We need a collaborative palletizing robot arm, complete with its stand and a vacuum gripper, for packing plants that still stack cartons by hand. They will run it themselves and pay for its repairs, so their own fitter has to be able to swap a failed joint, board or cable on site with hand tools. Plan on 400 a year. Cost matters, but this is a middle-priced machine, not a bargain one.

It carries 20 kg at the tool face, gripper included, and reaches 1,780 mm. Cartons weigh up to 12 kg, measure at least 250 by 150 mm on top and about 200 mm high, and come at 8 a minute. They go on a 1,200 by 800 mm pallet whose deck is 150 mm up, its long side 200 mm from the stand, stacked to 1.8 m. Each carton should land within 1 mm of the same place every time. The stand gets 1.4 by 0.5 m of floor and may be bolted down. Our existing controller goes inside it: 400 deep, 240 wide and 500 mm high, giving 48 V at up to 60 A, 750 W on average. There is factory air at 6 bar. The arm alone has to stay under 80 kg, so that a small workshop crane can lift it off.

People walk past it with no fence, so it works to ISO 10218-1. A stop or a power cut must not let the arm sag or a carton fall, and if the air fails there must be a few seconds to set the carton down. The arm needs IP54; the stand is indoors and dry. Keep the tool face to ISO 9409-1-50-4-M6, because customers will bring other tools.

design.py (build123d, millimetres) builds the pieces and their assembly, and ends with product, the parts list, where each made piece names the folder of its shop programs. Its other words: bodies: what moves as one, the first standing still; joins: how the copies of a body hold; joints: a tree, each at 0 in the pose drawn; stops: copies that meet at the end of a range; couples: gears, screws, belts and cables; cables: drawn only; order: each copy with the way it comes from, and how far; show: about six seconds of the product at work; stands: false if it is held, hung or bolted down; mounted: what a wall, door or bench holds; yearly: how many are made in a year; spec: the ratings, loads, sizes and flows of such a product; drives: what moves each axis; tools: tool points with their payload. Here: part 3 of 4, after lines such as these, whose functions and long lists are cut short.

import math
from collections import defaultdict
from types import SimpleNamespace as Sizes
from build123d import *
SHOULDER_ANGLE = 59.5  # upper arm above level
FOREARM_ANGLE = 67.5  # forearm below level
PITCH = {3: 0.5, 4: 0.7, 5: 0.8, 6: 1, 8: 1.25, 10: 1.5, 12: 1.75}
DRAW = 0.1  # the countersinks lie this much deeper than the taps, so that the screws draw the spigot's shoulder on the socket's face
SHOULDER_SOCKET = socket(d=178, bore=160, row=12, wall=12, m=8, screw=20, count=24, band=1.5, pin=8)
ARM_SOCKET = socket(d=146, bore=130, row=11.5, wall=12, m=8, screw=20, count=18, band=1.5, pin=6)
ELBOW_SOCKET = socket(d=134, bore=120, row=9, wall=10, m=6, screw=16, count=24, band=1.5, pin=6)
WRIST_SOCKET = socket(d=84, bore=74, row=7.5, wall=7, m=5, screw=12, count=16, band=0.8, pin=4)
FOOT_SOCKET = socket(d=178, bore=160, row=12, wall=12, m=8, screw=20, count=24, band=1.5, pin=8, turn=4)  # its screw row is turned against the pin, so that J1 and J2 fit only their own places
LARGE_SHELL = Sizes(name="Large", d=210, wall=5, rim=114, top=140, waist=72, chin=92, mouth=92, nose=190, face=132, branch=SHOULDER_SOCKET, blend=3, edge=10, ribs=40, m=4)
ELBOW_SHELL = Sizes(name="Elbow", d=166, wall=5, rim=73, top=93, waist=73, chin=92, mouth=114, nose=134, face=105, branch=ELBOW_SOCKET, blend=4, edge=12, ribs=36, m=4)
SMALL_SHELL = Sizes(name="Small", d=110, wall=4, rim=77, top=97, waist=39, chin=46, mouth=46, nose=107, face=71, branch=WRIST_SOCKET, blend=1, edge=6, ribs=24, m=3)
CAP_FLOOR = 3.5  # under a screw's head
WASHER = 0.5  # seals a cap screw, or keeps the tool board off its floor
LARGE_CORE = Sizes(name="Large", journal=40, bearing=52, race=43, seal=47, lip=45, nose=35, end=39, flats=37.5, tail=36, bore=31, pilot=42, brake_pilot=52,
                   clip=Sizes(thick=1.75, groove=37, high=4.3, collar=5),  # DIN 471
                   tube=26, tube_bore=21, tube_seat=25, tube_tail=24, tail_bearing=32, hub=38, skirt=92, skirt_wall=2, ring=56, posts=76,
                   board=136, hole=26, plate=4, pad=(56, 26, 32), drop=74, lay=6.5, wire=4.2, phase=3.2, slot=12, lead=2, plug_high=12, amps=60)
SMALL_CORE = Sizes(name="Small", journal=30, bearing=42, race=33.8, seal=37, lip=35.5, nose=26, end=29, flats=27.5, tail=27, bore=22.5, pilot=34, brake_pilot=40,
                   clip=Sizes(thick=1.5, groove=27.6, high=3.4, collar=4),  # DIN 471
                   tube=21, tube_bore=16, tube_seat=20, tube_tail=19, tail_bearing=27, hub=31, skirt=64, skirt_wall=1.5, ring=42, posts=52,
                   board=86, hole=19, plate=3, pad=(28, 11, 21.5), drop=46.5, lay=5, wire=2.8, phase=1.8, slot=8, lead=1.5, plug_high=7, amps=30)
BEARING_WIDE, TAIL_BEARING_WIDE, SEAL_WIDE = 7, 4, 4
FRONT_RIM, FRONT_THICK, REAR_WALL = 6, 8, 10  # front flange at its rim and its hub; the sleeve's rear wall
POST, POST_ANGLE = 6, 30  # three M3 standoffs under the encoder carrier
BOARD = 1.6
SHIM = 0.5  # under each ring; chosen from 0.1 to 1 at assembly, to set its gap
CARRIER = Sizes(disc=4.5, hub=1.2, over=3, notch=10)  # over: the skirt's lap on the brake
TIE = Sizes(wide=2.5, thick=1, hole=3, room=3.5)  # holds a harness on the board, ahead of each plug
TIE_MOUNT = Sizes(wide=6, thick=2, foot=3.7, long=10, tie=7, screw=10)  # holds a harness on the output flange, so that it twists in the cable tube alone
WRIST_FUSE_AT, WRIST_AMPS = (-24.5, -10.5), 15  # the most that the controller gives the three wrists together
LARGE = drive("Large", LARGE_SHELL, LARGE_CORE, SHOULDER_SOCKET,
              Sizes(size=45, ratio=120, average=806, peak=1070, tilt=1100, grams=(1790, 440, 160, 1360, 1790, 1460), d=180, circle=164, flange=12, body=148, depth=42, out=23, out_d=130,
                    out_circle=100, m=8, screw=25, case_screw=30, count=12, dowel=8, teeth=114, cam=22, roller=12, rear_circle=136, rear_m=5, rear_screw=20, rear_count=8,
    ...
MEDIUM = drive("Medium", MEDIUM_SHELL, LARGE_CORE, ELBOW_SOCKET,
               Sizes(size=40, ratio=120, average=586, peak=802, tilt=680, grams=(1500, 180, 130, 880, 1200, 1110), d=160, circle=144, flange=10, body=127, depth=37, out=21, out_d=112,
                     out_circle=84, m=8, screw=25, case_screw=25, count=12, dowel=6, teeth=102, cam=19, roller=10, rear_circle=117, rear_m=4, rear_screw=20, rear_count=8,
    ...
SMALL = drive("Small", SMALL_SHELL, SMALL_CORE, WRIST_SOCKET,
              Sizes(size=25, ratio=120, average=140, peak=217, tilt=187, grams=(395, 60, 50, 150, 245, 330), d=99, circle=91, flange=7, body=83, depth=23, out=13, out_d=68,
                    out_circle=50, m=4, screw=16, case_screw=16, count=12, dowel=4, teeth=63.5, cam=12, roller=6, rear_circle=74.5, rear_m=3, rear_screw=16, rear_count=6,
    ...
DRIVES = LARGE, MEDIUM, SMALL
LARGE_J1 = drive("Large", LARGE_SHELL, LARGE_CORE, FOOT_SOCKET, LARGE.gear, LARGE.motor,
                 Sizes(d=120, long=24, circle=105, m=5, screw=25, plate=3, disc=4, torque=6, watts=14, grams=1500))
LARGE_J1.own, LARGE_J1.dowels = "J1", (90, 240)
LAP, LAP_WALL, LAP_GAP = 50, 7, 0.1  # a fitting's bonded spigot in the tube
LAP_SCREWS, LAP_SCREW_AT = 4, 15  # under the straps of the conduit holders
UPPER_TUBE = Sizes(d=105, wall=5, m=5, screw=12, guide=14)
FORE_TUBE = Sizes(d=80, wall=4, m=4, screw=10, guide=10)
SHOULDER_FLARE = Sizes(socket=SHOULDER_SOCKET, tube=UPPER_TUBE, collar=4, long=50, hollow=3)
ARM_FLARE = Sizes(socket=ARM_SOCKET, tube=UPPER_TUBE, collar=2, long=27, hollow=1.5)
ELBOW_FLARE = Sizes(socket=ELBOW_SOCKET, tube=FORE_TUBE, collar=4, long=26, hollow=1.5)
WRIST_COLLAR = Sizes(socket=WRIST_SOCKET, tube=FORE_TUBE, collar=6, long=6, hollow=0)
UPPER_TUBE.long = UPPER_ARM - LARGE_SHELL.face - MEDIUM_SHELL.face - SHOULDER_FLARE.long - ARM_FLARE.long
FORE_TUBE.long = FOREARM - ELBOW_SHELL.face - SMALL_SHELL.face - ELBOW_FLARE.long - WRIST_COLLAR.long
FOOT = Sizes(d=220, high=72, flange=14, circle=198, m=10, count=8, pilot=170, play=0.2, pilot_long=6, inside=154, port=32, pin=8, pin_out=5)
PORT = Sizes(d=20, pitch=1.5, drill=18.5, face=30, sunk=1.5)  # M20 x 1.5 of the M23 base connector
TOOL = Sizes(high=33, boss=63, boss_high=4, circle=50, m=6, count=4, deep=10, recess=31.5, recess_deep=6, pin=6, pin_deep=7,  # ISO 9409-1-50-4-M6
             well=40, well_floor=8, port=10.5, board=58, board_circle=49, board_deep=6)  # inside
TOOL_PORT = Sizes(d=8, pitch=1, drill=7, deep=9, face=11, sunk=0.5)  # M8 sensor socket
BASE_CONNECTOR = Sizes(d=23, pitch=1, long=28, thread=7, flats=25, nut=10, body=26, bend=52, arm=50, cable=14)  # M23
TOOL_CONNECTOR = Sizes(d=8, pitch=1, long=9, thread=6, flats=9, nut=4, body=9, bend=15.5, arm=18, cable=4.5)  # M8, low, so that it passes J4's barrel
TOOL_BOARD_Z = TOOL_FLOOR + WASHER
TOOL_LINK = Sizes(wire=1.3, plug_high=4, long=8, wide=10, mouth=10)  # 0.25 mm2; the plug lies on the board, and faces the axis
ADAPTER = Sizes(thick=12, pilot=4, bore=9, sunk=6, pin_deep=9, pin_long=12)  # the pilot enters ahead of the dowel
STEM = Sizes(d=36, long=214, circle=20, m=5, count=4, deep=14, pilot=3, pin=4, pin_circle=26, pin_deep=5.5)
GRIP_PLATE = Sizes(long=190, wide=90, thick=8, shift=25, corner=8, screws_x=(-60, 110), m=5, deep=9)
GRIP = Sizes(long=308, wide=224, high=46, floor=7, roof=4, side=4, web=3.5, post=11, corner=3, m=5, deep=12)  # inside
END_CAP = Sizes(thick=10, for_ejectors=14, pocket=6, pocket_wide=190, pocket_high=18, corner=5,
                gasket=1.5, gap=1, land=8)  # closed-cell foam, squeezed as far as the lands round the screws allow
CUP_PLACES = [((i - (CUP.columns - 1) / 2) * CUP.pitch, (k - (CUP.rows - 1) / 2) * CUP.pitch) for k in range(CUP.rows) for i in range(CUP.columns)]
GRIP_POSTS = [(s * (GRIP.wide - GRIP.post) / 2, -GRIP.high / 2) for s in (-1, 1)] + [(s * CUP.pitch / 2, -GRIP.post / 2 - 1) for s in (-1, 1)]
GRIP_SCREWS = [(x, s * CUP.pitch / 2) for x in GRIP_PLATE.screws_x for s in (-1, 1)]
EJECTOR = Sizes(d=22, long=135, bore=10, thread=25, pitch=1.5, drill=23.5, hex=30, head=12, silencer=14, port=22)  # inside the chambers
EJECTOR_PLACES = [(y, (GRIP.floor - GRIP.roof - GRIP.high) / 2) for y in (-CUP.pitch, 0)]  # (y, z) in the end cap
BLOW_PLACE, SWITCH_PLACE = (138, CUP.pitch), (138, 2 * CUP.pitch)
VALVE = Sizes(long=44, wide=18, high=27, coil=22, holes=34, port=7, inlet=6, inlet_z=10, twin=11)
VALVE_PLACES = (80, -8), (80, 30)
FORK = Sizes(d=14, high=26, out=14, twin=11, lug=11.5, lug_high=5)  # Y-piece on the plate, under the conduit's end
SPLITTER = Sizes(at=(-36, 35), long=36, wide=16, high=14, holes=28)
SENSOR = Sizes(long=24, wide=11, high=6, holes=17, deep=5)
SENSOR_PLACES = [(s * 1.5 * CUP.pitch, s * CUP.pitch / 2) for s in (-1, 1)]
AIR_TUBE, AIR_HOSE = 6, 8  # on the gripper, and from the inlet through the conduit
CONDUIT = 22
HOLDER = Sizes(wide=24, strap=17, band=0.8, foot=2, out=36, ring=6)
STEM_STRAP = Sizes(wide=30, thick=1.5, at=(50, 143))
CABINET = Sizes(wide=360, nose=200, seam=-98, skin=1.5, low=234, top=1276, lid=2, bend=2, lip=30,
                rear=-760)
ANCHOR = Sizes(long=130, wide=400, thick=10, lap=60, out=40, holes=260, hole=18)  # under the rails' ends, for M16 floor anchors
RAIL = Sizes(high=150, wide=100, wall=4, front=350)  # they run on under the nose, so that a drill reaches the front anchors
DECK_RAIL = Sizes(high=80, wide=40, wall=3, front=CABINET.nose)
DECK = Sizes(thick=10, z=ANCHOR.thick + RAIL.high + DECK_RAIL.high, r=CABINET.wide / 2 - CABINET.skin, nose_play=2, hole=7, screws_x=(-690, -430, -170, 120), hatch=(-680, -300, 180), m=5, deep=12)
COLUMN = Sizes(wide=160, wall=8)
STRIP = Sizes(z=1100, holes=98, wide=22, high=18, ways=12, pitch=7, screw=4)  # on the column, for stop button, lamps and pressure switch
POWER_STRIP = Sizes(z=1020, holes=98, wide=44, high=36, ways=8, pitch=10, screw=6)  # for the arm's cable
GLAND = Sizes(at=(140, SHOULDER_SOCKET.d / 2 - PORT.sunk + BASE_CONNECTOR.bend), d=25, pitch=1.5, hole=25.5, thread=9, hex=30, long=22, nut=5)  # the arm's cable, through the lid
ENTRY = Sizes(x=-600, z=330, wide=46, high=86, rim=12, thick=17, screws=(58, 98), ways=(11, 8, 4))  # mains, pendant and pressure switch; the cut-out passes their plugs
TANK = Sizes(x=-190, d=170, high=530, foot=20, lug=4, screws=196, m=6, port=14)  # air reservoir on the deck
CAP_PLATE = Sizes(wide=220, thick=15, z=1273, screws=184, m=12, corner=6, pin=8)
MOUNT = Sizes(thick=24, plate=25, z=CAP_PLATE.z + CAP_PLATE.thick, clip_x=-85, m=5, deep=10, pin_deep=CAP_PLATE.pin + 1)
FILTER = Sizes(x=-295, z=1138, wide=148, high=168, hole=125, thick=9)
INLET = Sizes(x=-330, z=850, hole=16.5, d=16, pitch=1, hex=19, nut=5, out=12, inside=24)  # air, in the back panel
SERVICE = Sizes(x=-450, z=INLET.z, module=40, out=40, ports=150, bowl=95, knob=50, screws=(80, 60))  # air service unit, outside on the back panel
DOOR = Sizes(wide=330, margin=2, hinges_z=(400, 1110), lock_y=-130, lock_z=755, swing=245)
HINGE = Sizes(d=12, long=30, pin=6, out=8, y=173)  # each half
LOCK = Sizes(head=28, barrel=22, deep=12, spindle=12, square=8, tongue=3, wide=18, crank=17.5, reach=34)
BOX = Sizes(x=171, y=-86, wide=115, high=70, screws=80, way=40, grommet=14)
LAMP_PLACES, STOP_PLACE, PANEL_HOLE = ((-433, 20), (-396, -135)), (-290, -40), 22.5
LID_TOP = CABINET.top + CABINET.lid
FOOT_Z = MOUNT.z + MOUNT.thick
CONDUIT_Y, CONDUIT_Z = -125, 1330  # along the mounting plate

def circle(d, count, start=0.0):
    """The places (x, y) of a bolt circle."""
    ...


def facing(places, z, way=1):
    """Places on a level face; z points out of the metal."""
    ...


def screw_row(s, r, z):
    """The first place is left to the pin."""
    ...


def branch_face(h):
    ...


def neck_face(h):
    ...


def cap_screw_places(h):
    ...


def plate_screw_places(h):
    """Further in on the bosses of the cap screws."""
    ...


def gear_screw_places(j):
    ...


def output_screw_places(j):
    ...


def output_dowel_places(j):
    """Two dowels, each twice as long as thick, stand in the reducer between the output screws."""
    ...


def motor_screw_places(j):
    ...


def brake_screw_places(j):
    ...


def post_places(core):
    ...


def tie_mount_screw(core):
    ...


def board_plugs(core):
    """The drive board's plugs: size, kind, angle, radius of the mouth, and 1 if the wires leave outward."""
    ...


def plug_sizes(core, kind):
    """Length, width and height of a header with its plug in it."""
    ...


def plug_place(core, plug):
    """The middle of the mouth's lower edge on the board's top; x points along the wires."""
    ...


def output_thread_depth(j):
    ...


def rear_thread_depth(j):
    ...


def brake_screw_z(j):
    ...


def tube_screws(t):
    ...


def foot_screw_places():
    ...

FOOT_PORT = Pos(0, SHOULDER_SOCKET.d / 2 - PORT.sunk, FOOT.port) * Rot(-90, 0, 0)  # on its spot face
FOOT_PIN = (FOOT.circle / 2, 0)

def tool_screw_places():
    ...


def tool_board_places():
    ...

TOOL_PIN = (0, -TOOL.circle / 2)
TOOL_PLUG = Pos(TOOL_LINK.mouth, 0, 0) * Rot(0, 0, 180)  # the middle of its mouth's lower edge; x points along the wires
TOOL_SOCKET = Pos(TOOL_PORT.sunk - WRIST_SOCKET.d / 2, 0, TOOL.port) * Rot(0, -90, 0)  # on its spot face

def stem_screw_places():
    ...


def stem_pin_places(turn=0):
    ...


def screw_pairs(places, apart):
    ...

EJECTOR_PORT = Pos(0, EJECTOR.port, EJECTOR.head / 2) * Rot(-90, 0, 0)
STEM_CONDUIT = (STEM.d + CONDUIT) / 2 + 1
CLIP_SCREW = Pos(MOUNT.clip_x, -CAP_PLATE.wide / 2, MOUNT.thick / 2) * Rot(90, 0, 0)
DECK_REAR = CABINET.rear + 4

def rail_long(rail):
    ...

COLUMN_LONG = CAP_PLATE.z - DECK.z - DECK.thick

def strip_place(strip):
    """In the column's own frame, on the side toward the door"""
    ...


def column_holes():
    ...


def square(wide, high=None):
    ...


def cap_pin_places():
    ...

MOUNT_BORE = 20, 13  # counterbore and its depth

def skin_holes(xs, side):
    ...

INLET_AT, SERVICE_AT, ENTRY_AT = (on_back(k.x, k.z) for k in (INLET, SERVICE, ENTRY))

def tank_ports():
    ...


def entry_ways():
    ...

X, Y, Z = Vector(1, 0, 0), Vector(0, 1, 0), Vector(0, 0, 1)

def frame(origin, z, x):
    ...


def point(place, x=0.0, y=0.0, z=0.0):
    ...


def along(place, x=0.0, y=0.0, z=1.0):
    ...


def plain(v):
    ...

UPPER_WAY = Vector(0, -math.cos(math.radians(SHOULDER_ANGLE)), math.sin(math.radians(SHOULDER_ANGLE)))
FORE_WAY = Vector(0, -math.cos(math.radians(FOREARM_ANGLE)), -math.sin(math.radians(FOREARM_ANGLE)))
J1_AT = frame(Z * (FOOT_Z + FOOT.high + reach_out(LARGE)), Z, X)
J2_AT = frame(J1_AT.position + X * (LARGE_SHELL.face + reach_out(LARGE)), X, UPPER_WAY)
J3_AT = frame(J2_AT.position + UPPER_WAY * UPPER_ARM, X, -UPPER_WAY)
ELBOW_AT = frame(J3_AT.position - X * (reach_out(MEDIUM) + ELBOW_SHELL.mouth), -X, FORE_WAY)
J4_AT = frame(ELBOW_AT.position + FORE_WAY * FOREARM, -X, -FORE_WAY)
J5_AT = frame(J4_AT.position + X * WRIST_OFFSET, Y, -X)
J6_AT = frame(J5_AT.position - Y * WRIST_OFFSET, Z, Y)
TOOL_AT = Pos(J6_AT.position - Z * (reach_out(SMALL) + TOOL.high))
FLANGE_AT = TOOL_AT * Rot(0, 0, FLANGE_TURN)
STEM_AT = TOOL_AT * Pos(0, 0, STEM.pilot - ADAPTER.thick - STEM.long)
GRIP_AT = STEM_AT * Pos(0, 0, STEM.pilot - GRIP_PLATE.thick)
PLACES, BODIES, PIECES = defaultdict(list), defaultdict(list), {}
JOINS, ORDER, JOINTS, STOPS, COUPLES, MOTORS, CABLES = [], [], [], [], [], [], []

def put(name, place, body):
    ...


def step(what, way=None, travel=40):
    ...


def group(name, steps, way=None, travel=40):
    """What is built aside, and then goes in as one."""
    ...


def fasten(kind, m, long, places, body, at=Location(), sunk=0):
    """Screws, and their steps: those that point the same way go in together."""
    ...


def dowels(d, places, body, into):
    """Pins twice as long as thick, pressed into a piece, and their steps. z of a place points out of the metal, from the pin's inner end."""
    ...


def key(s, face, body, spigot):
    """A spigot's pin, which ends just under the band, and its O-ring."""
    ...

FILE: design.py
def lock(s, face, body, colour):
    """The screws of a link connection, and the band over them. Their heads bear on the side of the countersinks toward the seam, and sealant closes their threads."""
    steps = fasten("Countersunk", s.m, s.screw, screw_row(s, s.head_r + DRAW / 2, -s.row), body, face)
    return steps + [{"put": [put(f"{colour} band {s.d}", face, body)], "in_place": "wound"}]  # stretched on from the open end


def close(h, at, body):
    """The cap with its gasket, and its screws on sealing washers."""
    rim, way, places = at * Pos(0, 0, h.rim), along(at), facing(cap_screw_places(h), CAP_FLOOR)
    gasket, cap = put(f"{h.name} cap gasket", rim, body), put(f"{h.name} cap", rim, body)
    JOINS.append([gasket, cap, "glue"])  # self-adhesive
    return [*group(f"{cap} with gasket", [step(cap), step(gasket, -way, 10)], way, 45), step([put(f"Washer M{h.m}", rim * p, body) for p in places], way, h.top - h.rim),
            *fasten("Cap", h.m, 2 * h.m + 4, places, body, rim * Pos(0, 0, WASHER), h.top - h.rim)]


def wire(d, finish, way, bend=3.2):
    """A cable through corners (body, point), each rounded to a radius of so many diameters."""
    through = [[way[0][0], plain(way[0][1]), plain((way[1][1] - way[0][1]).normalized())]]
    for (_, a), (body, b), (_, c) in zip(way, way[1:], way[2:]):
        u, v = (b - a).normalized(), (c - b).normalized()
        cut = bend * d * math.tan(math.acos(max(-1, min(1, u.dot(v)))) / 2)
        for p, heading in ([(b - u * cut, u), (b + v * cut, v)] if cut > 0.2 else [(b, u)]):
            if (p - Vector(through[-1][1])).length > 0.3:
                through.append([body, plain(p), plain(heading)])
    last = [way[-1][0], plain(way[-1][1]), plain((way[-1][1] - way[-2][1]).normalized())]
    CABLES.append({"d": d, "finish": finish, "through": through[:-1] + [last] if (way[-1][1] - Vector(through[-1][1])).length < 0.3 else through + [last]})

def build_joint(name, j, at, body, out_body, out_face, link="inner link", fuse=None, anchor=True):
    """One actuator. at: its housing; out_face: the socket that its output flange sits in; link: the plug of the wires in its cable tube; anchor: they are tied to the output flange."""
    g, c, size = j.gear, j.core, j.name
    seat, out, rotor_body = at * Pos(0, 0, j.seat), out_face * Pos(0, 0, -j.face), f"{name} rotor"
    rear, flip = along(at), Rot(180, 0, 0)
    housing = put(f"{size} housing", at, body)

    shaft, rotor = put(f"{size} motor shaft", seat, rotor_body), put(f"{size} rotor", seat, rotor_body)
    bearings = [[put(f"{c.name} bearing {part}", seat * Pos(0, 0, z), b) for part, b in (("inner ring", rotor_body), ("outer ring", body))] for z in (g.depth + 1, j.wall)]
    spring = put(f"{c.name} wave washer", seat * Pos(0, 0, j.wall + BEARING_WIDE), body)
    sleeve, stator, windings = (put(f"{size} {part}", seat, body) for part in ("motor sleeve", "stator", "windings"))
    plate, seal = put(f"{size} front flange", seat, body), put(f"{c.name} shaft seal", seat * Pos(0, 0, g.depth - SEAL_WIDE), body)
    case, spline, rollers = (put(f"{size} {part}", seat, body) for part in ("reducer case", "circular spline", "crossed rollers"))
    output, cup = (put(f"{size} {part}", out, out_body) for part in ("output ring", "flexspline"))
    inner_seal = put(f"{c.name} inner seal", out * Pos(0, 0, -0.5) * flip, out_body)
    cam, disc, brake = put(f"{size} wave generator", seat, rotor_body), put(f"{j.own} brake disc", seat, rotor_body), put(f"{j.own} brake", seat, body)
    clip = put(f"{c.name} circlip", seat * Pos(0, 0, j.cam) * Rot(0, 0, 90), rotor_body)
    flange, tube = put(f"{j.own} output flange", out, out_body), put(f"{size} cable tube", out, out_body)
    outer_seal = put(f"{size} output seal", seat * Pos(0, 0, g.seal - g.out - g.sunk) * flip, body)
    mouth = put(f"{c.name} mouth bush", out * Pos(0, 0, -g.out - g.flange), out_body)
    carrier = put(f"{c.name} encoder carrier", seat * Pos(0, 0, j.carrier), body)
    tail = [put(f"{c.name} tail bearing {part}", seat * Pos(0, 0, j.carrier - CARRIER.hub), b) for part, b in (("inner ring", out_body), ("outer ring", body))]
    readers = [put(f"{c.name} {kind} encoder reader", seat * Pos(0, 0, j.carrier + z), body) for kind, z in (("motor", -BOARD), ("output", CARRIER.disc))]
    JOINS.extend([[mouth, flange, "glue"], [rotor, shaft, "glue"], [stator, sleeve, "glue"], [cam, shaft, "glue"], [clip, shaft, "snap"], [tube, flange, "glue"],
                  [seal, plate, "press"], [inner_seal, output, "press"], [outer_seal, housing, "press"],
                  [bearings[0][0], shaft, "glue"], [bearings[1][0], shaft, "glue"], [bearings[0][1], plate, "glue"], [tail[1], carrier, "glue"]])

    def encoder_ring(kind, z, ring_body):
        """Screwed on against its shim."""
        return [step(put(f"{c.name} {kind} encoder {part}", z * Pos(0, 0, lift), ring_body), rear, 30) for part, lift in (("shim", 0), ("ring", SHIM))]

    # Both dowels are pressed in one stroke while the cup is still open: a tube anvil inside it backs the output ring by the flexspline's hub, and case and rollers hang free.
    reducer = [step([output, cup, rollers, case, spline]), *dowels(g.dowel, [out * p for p in facing(output_dowel_places(j), g.dowel - g.out, -1)], out_body, output)]
    cartridge = [step(sleeve), step(spring, -rear, 100), step(bearings[1], -rear, 100), step([stator, windings], -rear, 80),
                 *group(f"{name} shaft", [step(shaft), step(rotor, -rear, 130), step(bearings[0], -rear, 70)], -rear, 170),
                 *group(f"{name} front", [step(plate), step(seal, -rear, 10)], -rear, 70),
                 step(cam, -rear, 60), step(clip, -rear, 30), *group(f"{name} reducer", reducer, -rear, 60),
                 *fasten("Cap", g.rear_m, g.rear_screw, facing(motor_screw_places(j), j.sleeve + j.motor.flange), body, seat), step(inner_seal, -rear, 30),
                 step([brake, disc], rear, 40),
                 *fasten("Cap", j.brake.m, j.brake.screw, facing(brake_screw_places(j), brake_screw_z(j)), body, seat),
                 *encoder_ring("motor", seat * Pos(0, 0, j.shoulder), rotor_body),
                 step([put("Standoff", seat * p, body) for p in facing(post_places(c), j.deck)], rear, 20),
                 *group(f"{name} readers", [step(carrier), step(tail, -rear, 20), step(readers[0], -rear, 20), step(readers[1], rear, 20)], rear, 30),
                 *fasten("Cap", 3, 12, facing(post_places(c), j.carrier + CARRIER.disc + BOARD), body, seat)]
    steps = [step(housing), *group(f"{name} cartridge", cartridge, -rear, 240),
             *fasten("Cap", g.m, g.case_screw, facing(gear_screw_places(j), -g.flange, -1), body, seat), step(outer_seal, -rear, 20),
             *group(f"{name} output", [step(flange), *key(j.out, out_face, out_body, flange), step(tube, rear, 20), step(mouth, -rear, 10)], -rear, 240),
             *fasten("Cap", g.m, g.screw, facing(output_screw_places(j), -g.out - g.flange, -1), out_body, out),
             *encoder_ring("output", out * Pos(0, 0, j.output_ring - SHIM), out_body)]

    # The bridges' heat goes through the gap pad and the heat plate into the housing.
    shelf, top = seat * Pos(0, 0, j.plate + c.plate), seat * Pos(0, 0, j.board + BOARD)
    sink, pad = put(f"{size} heat plate", seat * Pos(0, 0, j.plate), body), put(f"{c.name} gap pad", shelf, body)
    board, bush = put(f"{c.name} drive board", top * Pos(0, 0, -BOARD), body), put(f"{c.name} board bush", top, body)
    fitted = {plug: p for plug, p in board_plugs(c).items() if p.way > 0 or plug == link}
    parts = [put(f"{p.core.name} {p.kind} plug", top * plug_place(c, plug), body) for plug, p in fitted.items()] + ([put(fuse, top * Pos(*WRIST_FUSE_AT), body)] if fuse else [])
    ties = [put(f"{p.core.name} harness tie", top * plug_place(c, plug) * Pos(TIE.room, 0, 0), body) for plug, p in fitted.items() if p.kind == "link"]
    JOINS.extend([[pad, sink, "glue"], *([tie, board, "tie"] for tie in ties), *([part, board, "solder"] for part in parts)])
    steps += [step(sink, rear, 30), *fasten("Button", j.shell.m, 2 * j.shell.m + 4, facing(plate_screw_places(j.shell), 0), body, shelf),
              step([pad, *(put("Spacer", shelf * Pos(*p), body) for p in post_places(c))], rear, 20),
              *group(f"{name} board", [step(board), step(parts, rear, 20), step(bush, rear, 20), {"put": ties, "in_place": "tied"}], rear, 40),
              *fasten("Cap", 3, 8, facing(post_places(c), 0), body, top)]
    if anchor:  # once the harness is threaded
        web = out * Pos(0, 0, -g.out - g.flange)
        mount, tie = put(f"{c.name} tie mount", web, out_body), put(f"{size} mount tie", web, out_body)
        JOINS.append([tie, mount, "tie"])
        steps += [step(mount, -rear, 40), *fasten("Button", 3, TIE_MOUNT.screw, facing([tie_mount_screw(c)], -TIE_MOUNT.foot, -1), out_body, web), {"put": [tie], "in_place": "tied"}]

    def lead(d, finish, plug, r, z, side=0.0, turn=0, start=None):
        """From a unit at radius r and level z, so many degrees from its plug, round the board's edge, to the plug. start: (sideways, level) of a lead that first runs along the axis."""
        p = fitted[plug]
        turned, high, drop = seat * Rot(0, 0, p.angle), j.board + BOARD + plug_sizes(c, p.kind)[2] / 2, min(c.drop, p.mouth + 3.3 * d + 2.5)
        drop, y = max(drop, c.board / 2 + d + 1), start[0] if start else 0
        way = [point(turned * Rot(0, 0, turn), x, y, z) for x in (r, drop)] + [point(turned, x, side, high) for x in (drop, p.mouth)]
        wire(d, finish, [(body, p) for p in ([point(turned, r, *start)] if start else []) + way], 3.05)
    coil, bent = j.wall - j.motor.room, j.brake_z - c.phase / 2 - 0.1
    for k, colour in zip((-1, 0, 1), ("brown", "grey", "blue")):
        lead(c.phase, f"{colour} plastic", "motor", j.leads, bent, k * plug_sizes(c, "motor")[1] / 3, start=(k * (c.phase + 0.1), coil))
    lead(c.lead, "black plastic", "brake", j.brake.d / 2, j.deck - CARRIER.over - 1.5 - c.lead / 2)
    lead(1.3, "white plastic", "motor encoder", j.leads, j.wall + REAR_WALL / 2, 3, start=(0, coil))
    lead(1.3, "grey plastic", "motor encoder", c.posts / 2 + 3.5, j.deck + POST - 1.5, -2, -2)
    lead(1.3, "grey plastic", "output encoder", c.posts / 2 + 3.5, j.carrier + CARRIER.disc + BOARD + 1.5)

    return Sizes(name=name, j=j, at=at, seat=seat, out=out, top=top, body=body, out_body=out_body, steps=steps, housing=housing, stator=stator, rotor=rotor,
                 cam=cam, cup=cup, link=fitted[link], branch=at * branch_face(j.shell))


def axis(joint, on, moves, way, span, speed):
    """The driven hinge, and the motor's shaft, which follows it through the reducer."""
    g, rear, at = joint.j.gear, along(joint.at), plain(joint.seat.position)
    output_turns = way if moves == joint.out_body else -way
    JOINTS.append({"name": joint.name, "type": "hinge", "on": on, "moves": moves, "at": at, "axis": plain(way), "range": span})
    JOINTS.append({"name": f"{joint.name} rotor", "type": "hinge", "on": joint.body, "moves": f"{joint.name} rotor", "at": at, "axis": plain(rear * output_turns.dot(rear))})
    COUPLES.append({"follows": f"{joint.name} rotor", "drive": joint.name, "ratio": -g.ratio, "between": [joint.cam, joint.cup], "unit": True})
    MOTORS.append({"joint": joint.name, "by": [joint.stator, joint.rotor], "rated": joint.j.rated, "peak": joint.j.peak, "speed": speed, "brake": True})


def build_link(name, t, near, far, body):
    """A tube with a fitting bonded and screwed into each end; near and far: (piece, sizes, socket face)."""
    way, at = along(near[2]), near[2] * Pos(0, 0, near[1].long)
    tube, ends = put(name, at, body), [put(piece, face, body) for piece, _, face in (near, far)]
    JOINS.extend([end, tube, "glue"] for end in ends)
    pins = [s for end, (_, f, face) in zip(ends, (near, far)) for s in key(f.socket, face, body, end)]
    guides = [put(name.replace("tube", "guide"), face * Pos(0, 0, f.long), body) for _, f, face in (near, far)]
    JOINS.extend([guide, end, "glue"] for guide, end in zip(guides, ends))
    return at, [step(tube), step(ends[0], -way, LAP + 10), step(ends[1], way, LAP + 10), *fasten("Countersunk", t.m, t.screw, tube_screws(t), body, at), *pins,
                step(guides[0], -way, 100), step(guides[1], way, 100)]


# ---------------------------------------------------------------- pedestal
def build_door(hinges, panel):
    """It hangs on two lift-off hinges, and a quarter-turn lock holds it against the panels' lips."""
    outside = CABINET.rear - CABINET.skin
    at = frame(Vector(outside, DOOR.lock_y, DOOR.lock_z), -X, -Y)
    door, eyes = put("Door", frame(X * outside, X, Y), "door"), [put("Hinge eye", p, "door") for p in hinges]
    housing, knob, tongue = put("Lock housing", at, "door"), put("Lock knob", at, "door lock"), put("Lock tongue", at, "door lock")
    JOINS.extend([eye, door, "weld"] for eye in eyes)
    JOINTS.append({"name": "door", "type": "hinge", "on": "base", "moves": "door", "at": plain(hinges[0].position), "axis": plain(-Z), "range": [0, DOOR.swing],
                   "after": {"door lock": 90}, "lifts_off": True, "holds_by": "hand"})
    JOINTS.append({"name": "door lock", "type": "hinge", "on": "door", "moves": "door lock", "at": plain(at.position), "axis": plain(-X), "range": [0, 90], "holds_by": [housing, knob]})
    STOPS.append({"joint": "door", "at": 0, "between": [door, panel]})
    leaf = [step(door), step(eyes, -X, 20), step([housing, knob], -X, 30), step(put("Panel nut", at * Pos(0, 0, -CABINET.skin), "door"), X, 30)]
    return [{"group": "door", "steps": leaf}, {"put": ["@door"], "path": [plain(Z * HINGE.long), plain(-X * 60)]}, step(tongue, X, 20),
            *fasten("Cap", 6, 8, facing([(0, 0)], -LOCK.deep - 0.1 - LOCK.tongue, -1), "door lock", at)]


def build_pedestal():
    c, body = CABINET, "base"
    rails, crosses = {}, {}
    for name, rail, z, xs in (("Plinth", RAIL, ANCHOR.thick + RAIL.high / 2, (c.rear + 70, -COLUMN.wide / 2, c.nose - 60)),
                              ("Deck", DECK_RAIL, DECK.z - DECK_RAIL.high / 2, (c.rear + 40, -COLUMN.wide / 2, COLUMN.wide / 2, c.nose - 40))):
        rails[name] = [put(f"{name} rail", Pos(rail.front - rail_long(rail) / 2, s * (DECK.r - rail.wide / 2), z), body) for s in (-1, 1)]
        crosses[name] = [put(f"{name} cross member", Pos(x, 0, z) * Rot(0, 0, 90), body) for x in xs]
        JOINS.extend([cross, side, "weld"] for cross in crosses[name] for side in rails[name])  # MIG, as all of the pedestal
    anchors = [put("Anchor plate", Pos(x, 0, 0) * Rot(0, 0, turn), body) for x, turn in ((DECK_REAR, 180), (RAIL.front, 0))]
    deck = put("Deck", Pos(0, 0, DECK.z), body)
    column_at = Pos(0, 0, CAP_PLATE.z - COLUMN_LONG / 2) * Rot(0, -90, 0)
    column, cap = put("Column", column_at, body), put("Column cap", Pos(0, 0, CAP_PLATE.z), body)
    JOINS.extend([*([a, r, "weld"] for a in anchors for r in rails["Plinth"]), *([a, b, "weld"] for a, b in zip(rails["Deck"], rails["Plinth"])),
                  *([deck, r, "weld"] for r in rails["Deck"] + crosses["Deck"]), [column, deck, "weld"], [cap, column, "weld"]])
    strip_at, power_at, tank_at = column_at * strip_place(STRIP), column_at * strip_place(POWER_STRIP), Pos(TANK.x, 0, DECK.z + DECK.thick)
    ORDER.extend([step(anchors), step(rails["Plinth"], Z, 40), step(crosses["Plinth"], Z, 200), step(rails["Deck"], Z, 100), step(crosses["Deck"], Z, 100),
                  step(deck, Z, 40), step(column, Z, 40), step(cap, Z, 40), step([put("Terminal strip", strip_at, body), put("Power terminals", power_at, body)], -X, 30),
                  *fasten("Cap", 4, 10, [p * Pos(0, 0, 4) for p in column_holes()], body, column_at),
                  step(put("Air reservoir", tank_at, body), Z, 40), *fasten("Cap", TANK.m, 12, facing(circle(TANK.screws, 4, 45), TANK.lug), body, tank_at),
                  *dowels(CAP_PLATE.pin, facing(cap_pin_places(), MOUNT.z - CAP_PLATE.pin), body, cap)])

    def terminal(way):
        return point(strip_at, STRIP.wide / 4, (way - (STRIP.ways - 1) / 2) * STRIP.pitch, STRIP.high - 6)
    k, end = BASE_CONNECTOR, point(power_at, POWER_STRIP.wide / 4, 0, POWER_STRIP.high)
    start, (x, y) = point(FOOT_AT * FOOT_PORT, k.arm, 0, k.bend), GLAND.at
    wire(k.cable, "black plastic", [(body, p) for p in (start, Vector(x, y, start.Z), Vector(x, y, end.Z), Vector(end.X - 50, y, end.Z), end - X * 50, end)], 3.05)
    start, inlet, end = point(SERVICE_AT, -SERVICE.module, -SERVICE.knob, SERVICE.out), point(ENTRY_AT, *entry_ways()[2], SERVICE.out), terminal(10)
    wire(ENTRY.ways[2], "grey plastic", [(body, p) for p in (start, start + Z * 20, Vector(inlet.X, inlet.Y, start.Z + 20), inlet, inlet - Y * 80, Vector(inlet.X, inlet.Y - 80, end.Z),
                                                             Vector(-200, inlet.Y - 80, end.Z), Vector(-200, end.Y, end.Z), end)])

    nose, front, back = (put(name, Location(), body) for name in ("Nose panel", "Front panel", "Back panel"))
    lid = put("Lid", Pos(0, 0, c.top), body)
    JOINS.extend([[front, nose, "weld"], [back, nose, "weld"], *([lid, panel, "weld"] for panel in (nose, front, back))])  # TIG, stitched
    hinges = [Pos(c.rear - HINGE.out, HINGE.y, z) for z in DOOR.hinges_z]
    posts = [put("Hinge post", at, body) for at in hinges]
    JOINS.extend([post, back, "weld"] for post in posts)
    hood = [step(lid), step(nose, -Z, 30), step([front, back], -Z, 30), step(posts, -X, 20), *[step(put(name, Pos(BOX.x, BOX.y, LID_TOP), body), Z, 30) for name in ("Hose grommet", "Junction box")],
            *fasten("Cap", 5, 8, facing(square(BOX.screws), 0, -1), body, Pos(BOX.x, BOX.y, c.top)),
            step(put("Air inlet", INLET_AT, body), Y, 40), step(put("Inlet nut", INLET_AT * Pos(0, 0, -c.skin), body), -Y, 40),
            step(put("Gland", Pos(*GLAND.at, LID_TOP), body), Z, 30), step(put("Gland nut", Pos(*GLAND.at, c.top), body), -Z, 30)]
    for name, at, unit in (("Air service unit", SERVICE_AT, SERVICE), ("Cable entry", ENTRY_AT, ENTRY)):
        hood += [step(put(name, at, body), Y, 30), *fasten("Cap", 5, 8, facing(square(*unit.screws), -c.skin, -1), body, at)]
    hood += build_door(hinges, back)
    units = [("Lamp", p) for p in LAMP_PLACES] + [("Stop button", STOP_PLACE)]
    for k, (name, (x, y)) in enumerate(units):
        at = Pos(x, y, LID_TOP)
        hood += [step([put(f"{name} base", at, body), put(f"{name} head", at, body)], Z, 60), step(put("Panel nut", Pos(x, y, c.top), body), -Z, 50)]
        end = terminal((7, 1, 4)[k])
        wire(3.5, "grey plastic", [(body, Vector(x, y, LID_TOP - 40)), (body, Vector(x, y, end.Z)), (body, Vector(-200, end.Y, end.Z)), (body, end)], 6)
    ORDER.extend([*group("hood", hood, Z, 1100),
                  *fasten("Button", 5, 12, [p for side in (-1, 1) for p in skin_holes(DECK.screws_x, side)], body)])
    for side, panel in ((-1, front), (1, back)):
        grille = put("Air filter", frame(Vector(FILTER.x, side * c.wide / 2, FILTER.z), Y * side, -X * side), body)
        JOINS.append([grille, panel, "snap"])
        ORDER.append(step(grille, Y * side, 30))

    mount = Pos(0, 0, MOUNT.z)
    plate = put("Mounting plate", mount, body)
    ORDER.extend([*group("mount", [step(plate), *dowels(FOOT.pin, facing([FOOT_PIN], FOOT_Z + FOOT.pin_out - 2 * FOOT.pin), body, plate)], Z, 40),
                  *fasten("Cap", CAP_PLATE.m, 25, facing(square(CAP_PLATE.screws), MOUNT.thick - MOUNT_BORE[1]), body, mount),
                  step(put("Foot", FOOT_AT, body), Z, 40), *fasten("Cap", FOOT.m, 30, facing(foot_screw_places(), FOOT.flange), body, FOOT_AT),
                  *[step(put(name, FOOT_AT * FOOT_PORT, body), Y, 30) for name in ("Base connector", "Base plug")]])
    return anchors


FOOT_AT = Pos(0, 0, FOOT_Z)
ANCHORS = build_pedestal()

# ---------------------------------------------------------------- arm, from the base out
FOOT_FACE, ELBOW_NECK, ELBOW_BRANCH = FOOT_AT * Pos(0, 0, FOOT.high), ELBOW_AT * neck_face(ELBOW_SHELL), ELBOW_AT * branch_face(ELBOW_SHELL)
TOOL_FACE = FLANGE_AT * Pos(0, 0, TOOL.high)
J1 = build_joint("J1", LARGE_J1, J1_AT, "shoulder", "base", FOOT_FACE)
J2 = build_joint("J2", LARGE, J2_AT, "upper arm", "shoulder", J1.branch)
J3 = build_joint("J3", MEDIUM, J3_AT, "upper arm", "forearm", ELBOW_NECK, link="wrist link")
J4 = build_joint("J4", SMALL, J4_AT, "forearm", "wrist 1", J5_AT * branch_face(SMALL_SHELL), fuse="Wrist fuse")
J5 = build_joint("J5", SMALL, J5_AT, "wrist 1", "wrist 2", J6_AT * branch_face(SMALL_SHELL), fuse="Wrist fuse")
J6 = build_joint("J6", SMALL, J6_AT, "wrist 2", "tool", TOOL_FACE, fuse="Tool fuse", anchor=False)

# Positive angles of J2, J3 and J4 raise what follows. J2 runs from -85 to 265 above level, J3 175 to each side of straight.
# These are the bare arm's ranges; on this cabinet, and with the conduit on, the controller's limits are set closer
ELBOW_BEND = SHOULDER_ANGLE + FOREARM_ANGLE
axis(J1, "base", "shoulder", Z, [-360, 360], 120)
axis(J2, "shoulder", "upper arm", -X, [-85 - SHOULDER_ANGLE, 265 - SHOULDER_ANGLE], 120)
axis(J3, "upper arm", "forearm", -X, [ELBOW_BEND - 175, ELBOW_BEND + 175], 120)
axis(J4, "forearm", "wrist 1", -X, [-360, 360], 120)
axis(J5, "wrist 1", "wrist 2", Y, [-360, 360], 265)
axis(J6, "wrist 2", "tool", Z, [-360, 360], 265)

UPPER_TUBE_AT, UPPER_STEPS = build_link("Upper arm tube", UPPER_TUBE, ("Shoulder flare", SHOULDER_FLARE, J2.branch), ("Upper arm flare", ARM_FLARE, J3.branch), "upper arm")
FORE_TUBE_AT, FORE_STEPS = build_link("Forearm tube", FORE_TUBE, ("Elbow flare", ELBOW_FLARE, ELBOW_BRANCH), ("Wrist collar", WRIST_COLLAR, J4.branch), "forearm")


def build_tool_flange():
    """Its harness is plugged and tied on the board first, and goes up through J6 as the flange goes on."""
    floor = FLANGE_AT * Pos(0, 0, TOOL_BOARD_Z)
    flange, board = put("Tool flange", FLANGE_AT, "tool"), put("Tool board", floor, "tool")
    washers = [put("Washer M3", floor * p, "tool") for p in facing(tool_board_places(), -WASHER)]
    plug, tie = (put(name, floor * Pos(0, 0, BOARD) * TOOL_PLUG * Pos(x, 0, 0), "tool") for name, x in (("Tool plug", 0), ("Tool harness tie", TIE.room)))
    JOINS.extend([[plug, board, "solder"], [tie, board, "tie"]])
    return [step(flange), step(put("Tool socket", FLANGE_AT * TOOL_SOCKET, "tool"), Y, 20), step(washers, Z, 20),
            *group("tool board", [step(board), step(plug, Z, 20), {"put": [tie], "in_place": "tied"}], Z, 20),
            *fasten("Button", 3, 6, facing(tool_board_places(), BOARD), "tool", floor)]


ORDER += [*group("J1 module", J1.steps, Z, 40), *lock(FOOT_SOCKET, FOOT_FACE, "base", "White"),
          *group("J2 module", J2.steps, X, 40), *lock(SHOULDER_SOCKET, J1.branch, "shoulder", "White"),
          *group("upper link", UPPER_STEPS, UPPER_WAY, 40), *lock(SHOULDER_SOCKET, J2.branch, "upper arm", "Black"),
          *group("J3 module", J3.steps, UPPER_WAY, 40), *lock(ARM_SOCKET, J3.branch, "upper arm", "Black"),
          step(put("Elbow housing", ELBOW_AT, "forearm"), -X, 40), *lock(ELBOW_SOCKET, ELBOW_NECK, "forearm", "White"),
          *group("fore link", FORE_STEPS, FORE_WAY, 40), *lock(ELBOW_SOCKET, ELBOW_BRANCH, "forearm", "Black"),
          *group("J4 module", J4.steps, FORE_WAY, 30), *lock(WRIST_SOCKET, J4.branch, "forearm", "White"),
          *group("J5 module", J5.steps, X, 30), *lock(WRIST_SOCKET, J5.branch, "wrist 1", "White"),
          *group("J6 module", J6.steps, -Y, 30), *lock(WRIST_SOCKET, J6.branch, "wrist 2", "White"),
          *group("tool flange", build_tool_flange(), -Z, 30), *lock(WRIST_SOCKET, TOOL_FACE, "tool", "White")]
for joint in (J1, J2, J3, J4, J5, J6):
    ORDER += close(joint.j.shell, joint.at, joint.body)
ORDER += close(ELBOW_SHELL, ELBOW_AT, "forearm")


# ---------------------------------------------------------------- gripper
def build_gripper():
    body, plate_top = "tool", GRIP_AT * Pos(0, 0, GRIP_PLATE.thick)
    adapter, pin = put("Tool adapter", FLANGE_AT, body), put("Tool dowel", FLANGE_AT * Pos(*TOOL_PIN, -ADAPTER.pin_deep), body)
    JOINS.append([pin, adapter, "press"])
    bar = put("Stem", STEM_AT, body)
    pins = facing(stem_pin_places(), STEM.pin_deep, -1) + facing(stem_pin_places(), STEM.long - STEM.pin_deep)
    stem = [step(bar), *dowels(STEM.pin, [STEM_AT * p for p in pins], body, bar), step(adapter, Z, 20), *fasten("Cap", STEM.m, 20, facing(stem_screw_places(), ADAPTER.pilot - ADAPTER.sunk), body, TOOL_AT), step(pin, Z, 20)]
    ORDER.extend([*group("stem", stem, -Z, 30), *fasten("Cap", TOOL.m, 20, facing(tool_screw_places(), -ADAPTER.thick, -1), body, TOOL_AT),
                  step(put("Gripper plate", GRIP_AT, body), -Z, 30), *fasten("Countersunk", STEM.m, 16, facing(stem_screw_places(), 0, -1), body, GRIP_AT)])
    head = [step(put("Gripper body", GRIP_AT, body))]
    for way, name, thick in ((1, "Ejector", END_CAP.for_ejectors), (-1, "End", END_CAP.thick)):
        end = GRIP_AT * frame(X * (way * GRIP.long / 2), X * way, Y * way)
        head += [step(put(f"{name} gasket", end, body), X * way, 20), step(put(f"{name} cap", end * Pos(0, 0, END_CAP.gap), body), X * way, 20),
                 *fasten("Countersunk", GRIP.m, 5 * round(thick / 5) + 10, facing(GRIP_POSTS, END_CAP.gap + thick), body, end)]
    head += [step(put("Ejector", at, body), X, EJECTOR.long + 10) for at in EJECTORS_AT]
    head += [step([put("Carton sensor", GRIP_AT * p, body) for p in facing(SENSOR_PLACES, -GRIP.high, -1)], -Z, 20),
             *fasten("Cap", 3, 10, facing(screw_pairs(SENSOR_PLACES, SENSOR.holes), -GRIP.high - SENSOR.high, -1), body, GRIP_AT)]
    for x, y in CUP_PLACES:
        at = GRIP_AT * Pos(x, y, -GRIP.high)
        head.append(step([put("Cup fitting", at, body), put("Suction cup", at, body)], -Z, 20))
    head += [step(put(name, GRIP_AT * Pos(*p), body), Z, 20) for name, p in (("Blow-off fitting", BLOW_PLACE), ("Vacuum switch", SWITCH_PLACE))]
    ORDER.extend([*group("suction head", head, -Z, 60), *fasten("Cap", GRIP_PLATE.m, 16, facing(GRIP_SCREWS, 0), body, plate_top),
                  step([put(name, plate_top * Pos(*p), body) for name, p in zip(("Vacuum valve", "Blow-off valve"), VALVE_PLACES)], Z, 20),
                  *fasten("Cap", 3, 25, facing(screw_pairs(VALVE_PLACES, VALVE.holes), VALVE.high - 7), body, plate_top),
                  step([put("Y-piece", plate_top * Pos(0, STEM_CONDUIT), body), put("Splitter", plate_top * Pos(*SPLITTER.at), body)], Z, 20),
                  *fasten("Cap", 3, 10, facing([(-FORK.lug, STEM_CONDUIT)], FORK.lug_high), body, plate_top),
                  *fasten("Cap", 3, 20, facing(screw_pairs([SPLITTER.at], SPLITTER.holes), SPLITTER.high), body, plate_top),
                  step(put("Gripper plug", GRIPPER_PLUG_AT, body), Y, 20)])


EJECTORS_AT = [GRIP_AT * frame(Vector(GRIP.long / 2 + END_CAP.gap + END_CAP.for_ejectors, y, z), X, Y) for y, z in EJECTOR_PLACES]
GRIPPER_PLUG_AT = FLANGE_AT * TOOL_SOCKET * Rot(0, 0, 225)  # its cable leaves down and away from the conduit
build_gripper()


# ---------------------------------------------------------------- conduit
def hold(name, t, tube_at, tube, z, toward, body):
    """A strap-on holder; gives the middle of its ring."""
    at = frame(point(tube_at, z=z), along(tube_at), toward)
    strap, holder = put(f"{name} strap", at, body), put(f"{name} holder", at, body)
    JOINS.extend([[strap, tube, "clamp"], [strap, holder, "clamp"]])
    ORDER.extend([step(holder, toward, 30), {"put": [strap], "in_place": "threaded"}])  # opened, and threaded through the saddle
    return point(at, t.d / 2 + HOLDER.out)


def turned(a, b, angle):
    return a * math.cos(math.radians(angle)) + b * math.sin(math.radians(angle))


UPPER_BACK, FORE_BACK = turned(UPPER_WAY.cross(X), -X, 5), turned(FORE_WAY.cross(X), X, 25)
HOLDS = [hold("Upper arm", UPPER_TUBE, UPPER_TUBE_AT, "Upper arm tube-1", z, UPPER_BACK, "upper arm") for z in (LAP_SCREW_AT, UPPER_TUBE.long - LAP_SCREW_AT)]
HOLDS += [hold("Forearm", FORE_TUBE, FORE_TUBE_AT, "Forearm tube-1", z, FORE_BACK, "forearm") for z in (LAP_SCREW_AT, FORE_TUBE.long - LAP_SCREW_AT)]
for z in STEM_STRAP.at:
    ORDER.append({"put": [put("Stem strap", STEM_AT * Pos(0, 0, z) * Rot(0, 0, 90), "tool")], "in_place": "wound"})
    JOINS.append([ORDER[-1]["put"][0], "Stem-1", "tie"])
CLIP_AT = Pos(0, 0, MOUNT.z) * CLIP_SCREW
ORDER += [step(put("Conduit clip", CLIP_AT, "base"), -Y, 30), *fasten("Cap", 5, 10, [Pos(0, 0, 2)], "base", CLIP_AT)]


def curve(d, finish, way):
    """A hose through (body, point, heading)."""
    CABLES.append({"d": d, "finish": finish, "through": [[body, plain(p), plain(Vector(heading).normalized())] for body, p, heading in way]})


ELBOW, WRIST = ELBOW_AT.position, J6_AT.position

curve(CONDUIT, "black plastic", [
    ("base", Vector(BOX.x - BOX.wide / 2 + 4, CONDUIT_Y, CONDUIT_Z), -X), ("base", Vector(MOUNT.clip_x + 10, CONDUIT_Y, CONDUIT_Z), -X),
    ("base", Vector(MOUNT.clip_x - 10, CONDUIT_Y, CONDUIT_Z), -X), ("base", Vector(-197, -35, 1410), (-0.2, 0.7, 0.65)),
    ("shoulder", Vector(-85, 125, 1536), (0.85, 0.35, 0.4)), ("shoulder", Vector(125, 130, 1596), (1, -0.4, 0.25)),
    ("upper arm", HOLDS[0] - UPPER_WAY * 10, UPPER_WAY), ("upper arm", HOLDS[0] + UPPER_WAY * 10, UPPER_WAY),
    ("upper arm", HOLDS[1] - UPPER_WAY * 10, UPPER_WAY), ("upper arm", HOLDS[1] + UPPER_WAY * 10, UPPER_WAY),
    ("upper arm", ELBOW + Vector(185, 150, 25), (-0.55, 0.25, 0.8)), ("forearm", ELBOW + Vector(65, 145, 100), (-0.9, -0.4, 0.25)),
    ("forearm", ELBOW + Vector(-35, 45, 120), (-0.35, -0.93, -0.05)), ("forearm", ELBOW + Vector(-38, -88, 48), (0.3, -0.45, -0.85)),
    ("forearm", ELBOW + Vector(3, -108, -22), (0.42, -0.12, -0.9)),
    ("forearm", HOLDS[2] - FORE_WAY * 10, FORE_WAY), ("forearm", HOLDS[2] + FORE_WAY * 10, FORE_WAY),
    ("forearm", HOLDS[3] - FORE_WAY * 10, FORE_WAY), ("forearm", HOLDS[3] + FORE_WAY * 10, FORE_WAY),
    ("wrist 2", WRIST + Vector(-45, -80, -55), (0.65, -0.55, -0.45)), ("wrist 2", WRIST + Vector(95, -70, -62), (0.8, 0.6, 0.15)),
    ("wrist 2", WRIST + Vector(135, 50, -32), (-0.3, 1, 0.05)), ("tool", WRIST + Vector(35, 105, -90), (-0.6, -0.4, -0.65)),
    ("tool", point(STEM_AT, 0, STEM_CONDUIT, STEM_STRAP.at[1] + STEM_STRAP.wide + 3), -Z), ("tool", point(STEM_AT, 0, STEM_CONDUIT, STEM_STRAP.at[0] - 6), -Z)])

# ---------------------------------------------------------------- air
# Service unit, inlet, reservoir, junction box, conduit, Y-piece. The hose isn't drawn inside the conduit
HOSE, TUBE, HOSE_Y = "#3f7fd0 plastic", "#cfe8d8 plastic", COLUMN.wide / 2 + 35
TANK_IN, TANK_OUT = (Vector(TANK.x + x, y, DECK.z + DECK.thick + TANK.high + TANK.port - 3) for x, y in tank_ports())
CONDUIT_END = point(STEM_AT, 0, STEM_CONDUIT, STEM_STRAP.at[0] - 6)
for way in ((point(SERVICE_AT, SERVICE.ports / 2, 0, SERVICE.out), point(INLET_AT, z=SERVICE.out), point(INLET_AT, z=INLET.out)),
            (point(INLET_AT, z=-INLET.inside), Vector(INLET.x, 0, INLET.z), Vector(TANK_IN.X, 0, INLET.z), TANK_IN),
            (TANK_OUT, Vector(TANK_OUT.X, 0, INLET.z), Vector(TANK_OUT.X, HOSE_Y, INLET.z), Vector(BOX.x, HOSE_Y, INLET.z), Vector(BOX.x, BOX.y, INLET.z),
             Vector(BOX.x, BOX.y, CONDUIT_Z), Vector(BOX.x - 26, CONDUIT_Y, CONDUIT_Z), Vector(BOX.x - BOX.wide / 2 + 4, CONDUIT_Y, CONDUIT_Z))):
    wire(AIR_HOSE, HOSE, [("base", p) for p in way])
wire(AIR_HOSE, HOSE, [("tool", CONDUIT_END), ("tool", point(GRIP_AT, 0, STEM_CONDUIT, GRIP_PLATE.thick + FORK.high - 3))])
VALVE_TOP = GRIP_PLATE.thick + VALVE.high + VALVE.port
FITTING_HIGH = 16
for (x, y), side in zip(VALVE_PLACES, (-1, 1)):
    outlet, inlet = STEM_CONDUIT + side * FORK.twin / 2, x - VALVE.long / 2 - VALVE.inlet
    way = (FORK.out - 3, outlet), (FORK.out + 15.5, outlet), (inlet - 15.5, y), (inlet, y)
    wire(AIR_TUBE, TUBE, [("tool", point(GRIP_AT, *p, GRIP_PLATE.thick + VALVE.inlet_z)) for p in way], 3.05)
for (x, y), port, b, apex in ((VALVE_PLACES[0], 0.5, point(EJECTORS_AT[0] * EJECTOR_PORT, z=-3), 82), (VALVE_PLACES[0], -0.5, point(EJECTORS_AT[1] * EJECTOR_PORT, z=-3), 112),
                              (VALVE_PLACES[1], 0.5, point(GRIP_AT, *BLOW_PLACE, FITTING_HIGH - 3), 84)):
    a = point(GRIP_AT, x + port * VALVE.twin, y, VALVE_TOP)
    crown = Vector((a.X + b.X) / 2, (a.Y + b.Y) / 2, GRIP_AT.position.Z + apex)
    curve(AIR_TUBE, TUBE, [("tool", a, Z), ("tool", crown, (b.X - a.X, b.Y - a.Y, 0)), ("tool", b + Z * 12, -Z), ("tool", b, -Z)])


# ---------------------------------------------------------------- the harness, from board to board
def inner_end(joint, side, crossed=True):
    """From the link plug, under its tie and through the cable tube to the tie on the output flange, which crossed wires reach on the other side.
    Between the ties the three wires lie in about one loose turn, which closes or opens as the joint twists them."""
    j, link, steps, out = joint.j, joint.link, 12, along(joint.out, -1 if crossed else 1, 0, 0)
    high, web, beside = link.core.plug_high / 2, -j.gear.out - j.gear.flange, (j.core.wire - link.core.wire) / 2
    twist = 540 - (180 - round(math.degrees(math.atan2(out.dot(along(joint.seat, 0, 1, 0)), out.dot(along(joint.seat, 1, 0, 0)))), 1)) % 360
    rear, front, start = j.output_ring - 6, web + 8, math.copysign(90, side) if side else 180
    way = [(joint.body, point(joint.top, x, side, high)) for x in (link.mouth * math.cos(math.radians(link.angle)), 0)]
    for k in range(steps + 1):
        r = abs(side) + (j.core.lay - abs(side)) * min(1, 1.6 * math.sin(math.pi * k / steps))
        turn = start + twist * (1 - math.cos(math.pi * k / steps)) / 2
        way.append((joint.body if 2 * k < steps else joint.out_body, point(joint.seat * Rot(0, 0, turn), r, 0, rear + (front - rear) * k / steps)))
    return way + [(joint.out_body, point(joint.out, beside, -side if crossed else side, z)) for z in (web - 2, web - TIE_MOUNT.long)]


def outer_end(joint, side):
    """From the outer link plug, under its tie, round the board's edge and past the motor to the branch's axis."""
    c = joint.j.core
    high, drop = c.plug_high / 2, c.drop + 1
    return [(joint.body, p) for p in (point(joint.top, board_plugs(c)["outer link"].mouth, side, high), point(joint.top, drop, side, high), point(joint.at, drop, side, 0))]


def half_turn(side):
    """In the upper arm's tube, between its foam guides, the two power wires change sides round the bus cable."""
    first, steps = LARGE_SHELL.face + SHOULDER_FLARE.long + LAP, 6
    return [(J2.body, point(J2.at * Rot(180 * k / steps, 0, 0), first + (UPPER_TUBE.long - 2 * LAP) * k / steps, side, 0)) for k in range(steps + 1)]


def foot_end(side):
    """From the base connector, in a loop that lets J1 be lifted off the foot."""
    way = (side, SHOULDER_SOCKET.d / 2 - PORT.sunk - BASE_CONNECTOR.thread), (side, 45 - side), (side - 42, 45 - side), (side - 42, side), (0, side)
    return [("base", point(FOOT_AT, *p, FOOT.port)) for p in way]


def harness(d, way):
    """48 V, the bus cable and 0 V, side by side; way gives the corners for a sideways shift. Red lies on pin 1 of the plugs at both ends."""
    for k, finish in ((-1, "red plastic"), (0, "violet plastic"), (1, "black plastic")):
        wire(d, finish, way(k * (d + 0.2)))


harness(LARGE_CORE.wire, lambda s: foot_end(s) + inner_end(J1, s, crossed=False)[::-1])
harness(LARGE_CORE.wire, lambda s: outer_end(J1, s) + inner_end(J2, s)[::-1])
harness(LARGE_CORE.wire, lambda s: outer_end(J2, s) + half_turn(s) + outer_end(J3, s)[::-1])
harness(SMALL_CORE.wire, lambda s: inner_end(J3, -s) + [("forearm", point(ELBOW_AT, 0, -s, 0))] + outer_end(J4, s)[::-1])
harness(SMALL_CORE.wire, lambda s: inner_end(J4, s) + outer_end(J5, s)[::-1])
harness(SMALL_CORE.wire, lambda s: inner_end(J5, s) + outer_end(J6, s)[::-1])
harness(TOOL_LINK.wire, lambda s: inner_end(J6, s)[:-1] + [("tool", point(FLANGE_AT, x, -s, TOOL_BOARD_Z + BOARD + TOOL_LINK.plug_high / 2)) for x in (0, TOOL_LINK.mouth)])
wire(1.5, "grey plastic", [("tool", point(FLANGE_AT, x, 0, z)) for x, z in ((6 + TOOL_PORT.sunk - WRIST_SOCKET.d / 2, TOOL.port), (-12, TOOL.port), (-12, TOOL_BOARD_Z))])

# From the gripper's plug, between stem and conduit under the straps, to the splitter.
NOOK, SPLITTER_TOP = (-11, 20.5), GRIP_PLATE.thick + SPLITTER.high
wire(TOOL_CONNECTOR.cable, "black plastic", [("tool", p) for p in (
    *(point(GRIPPER_PLUG_AT, TOOL_CONNECTOR.arm + x, 0, TOOL_CONNECTOR.bend) for x in (0, 14)), point(TOOL_AT, *NOOK, -36), point(GRIP_AT, *NOOK, 47),
    *(point(GRIP_AT, *SPLITTER.at, SPLITTER_TOP + z) for z in (9, 0)))])

# From the splitter's back: round the body to the two carton sensors, and over it to the vacuum switch and the valves.
COIL_Z, UNDER_Z, BACK_Y = GRIP_PLATE.thick + VALVE.high - 3.5, -GRIP.high - SENSOR.high / 2, GRIP.wide / 2 + 5
LEAD_ENDS = [[(x, BACK_Y - 20, 5), (x, BACK_Y, 5), (x, BACK_Y, UNDER_Z), (x, y + SENSOR.wide / 2, UNDER_Z)] for x, y in SENSOR_PLACES]
LEAD_ENDS.append([(100, 66, COIL_Z), (*SWITCH_PLACE, COIL_Z), (*SWITCH_PLACE, FITTING_HIGH + 6)])
for before, (x, y) in (([], VALVE_PLACES[1]), ([(30, 52, COIL_Z), (48, VALVE_PLACES[0][1] + VALVE.wide + 1, COIL_Z)], VALVE_PLACES[0])):
    LEAD_ENDS.append([*before, (x, y + VALVE.wide + (1 if before else 10), COIL_Z), (x, y + (VALVE.wide - 1) / 2, COIL_Z)])
for k, end in enumerate(LEAD_ENDS):
    start = [(SPLITTER.at[0] + 5 * (k - 2), SPLITTER.at[1] + SPLITTER.wide / 2 + out, SPLITTER_TOP - SPLITTER.high / 2) for out in (0, 37 - 7 * k)]
    wire(2, "black plastic", [("tool", point(GRIP_AT, *p)) for p in start + end])

# ================================================================ the list of pieces
WHITE, BLACK, GREY, PLINTH = "#f1f2f1 paint", "#141416 paint", "#5b5a61 paint", "#2a2b2d paint"
WROUGHT, STEEL, SHEET = "aluminium 6061-T6", "mild steel S235", "steel DC01"
CAST = "aluminium A356"


def made(name, material, finish, folder=None, **more):
    PIECES[name] = {"folder": folder or name.lower().replace(" ", "_"), "material": material, "finish": finish, **more}


def bought(name, sold_as, material, finish, grams, **more):
    PIECES[name] = {"bought": sold_as, "material": material, "finish": finish, "grams": grams, **more}


def thread(male, d, pitch, start, end):
    return {"male": male, "d": d, "pitch": pitch, "from": list(start), "to": list(end)}


def tapped(places, m, z0, z1):
    return [thread(False, m, PITCH[m], (x, y, z0), (x, y, z1)) for x, y in places]


for j in (*DRIVES, LARGE_J1):
    b = j.brake
    made(f"{j.own} output flange", WROUGHT, WHITE)
    brake = f"slim spring-applied brake {b.torque} N m, 48 V {b.watts} W, {b.d} x {b.long}, with splined hub"
    bought(f"{j.own} brake", brake, "steel", "blackened steel", round(0.93 * b.grams), threads=tapped(post_places(j.core), 3, j.deck, j.deck - POST))
    bought(f"{j.own} brake disc", brake, "friction lining on steel", "#8a6a45 plastic", round(0.07 * b.grams))
for j in DRIVES:
    g, m = j.gear, j.motor
    made(f"{j.name} housing", CAST, WHITE)
    for part in ("cable tube", "front flange", "motor sleeve"):
        made(f"{j.name} {part}", WROUGHT, "aluminium")
    made(f"{j.name} heat plate", "aluminium 5052-H32", "aluminium")
    made(f"{j.name} motor shaft", "alloy steel 42CrMo4", "blackened steel")
    unit = f"strain wave reducer, hollow high-torque cup unit {g.size} with crossed roller bearing, {g.ratio} to 1, {g.average} N m, peak {g.peak} N m, tilting moment {g.tilt} N m"
    output, rear = tapped(output_screw_places(j), g.m, -g.out, output_thread_depth(j) - g.out), tapped(motor_screw_places(j), g.rear_m, g.depth, g.depth - rear_thread_depth(j))
    for grams, (part, finish, more) in zip(g.grams, (("reducer case", "grey steel", {}), ("crossed rollers", "bright steel", {}), ("flexspline", "bright steel", {}),
                                                     ("wave generator", "blackened steel", {}), ("output ring", "bright steel", {"threads": output}),
                                                     ("circular spline", "grey steel", {"threads": rear}))):
        bought(f"{j.name} {part}", unit, "alloy steel", finish, grams, **more)
    motor = f"frameless torque motor {m.d} x {m.stack}, 48 V, {m.torque} N m at {m.amps} A, peak {m.peak} N m at {m.peak_amps} A, base speed {m.rpm} rpm, with PTC thermistor"
    bought(f"{j.name} stator", motor + ", stator", "laminated silicon steel", "steel", m.grams[0])
    bought(f"{j.name} windings", motor + ", stator", "copper, potted", "copper", m.grams[1])
    bought(f"{j.name} rotor", motor + ", rotor", "steel ring with neodymium magnets", "nickel", m.grams[2])
    bought(f"{j.name} mount tie", f"cable tie {TIE.wide} mm", "PA6", "black plastic", 0.2, flexible=True)
    PIECES[f"Dowel {g.dowel}x{2 * g.dowel}"] = {"bought": f"ISO2338 {g.dowel}x{2 * g.dowel}"}
    bought(f"{j.name} output seal", f"radial lip seal {g.track} x {j.seal_seat} x {g.seal}, low friction, greased", "rubber NBR", "#b9bcbd rubber", round(g.track * g.seal / 50))
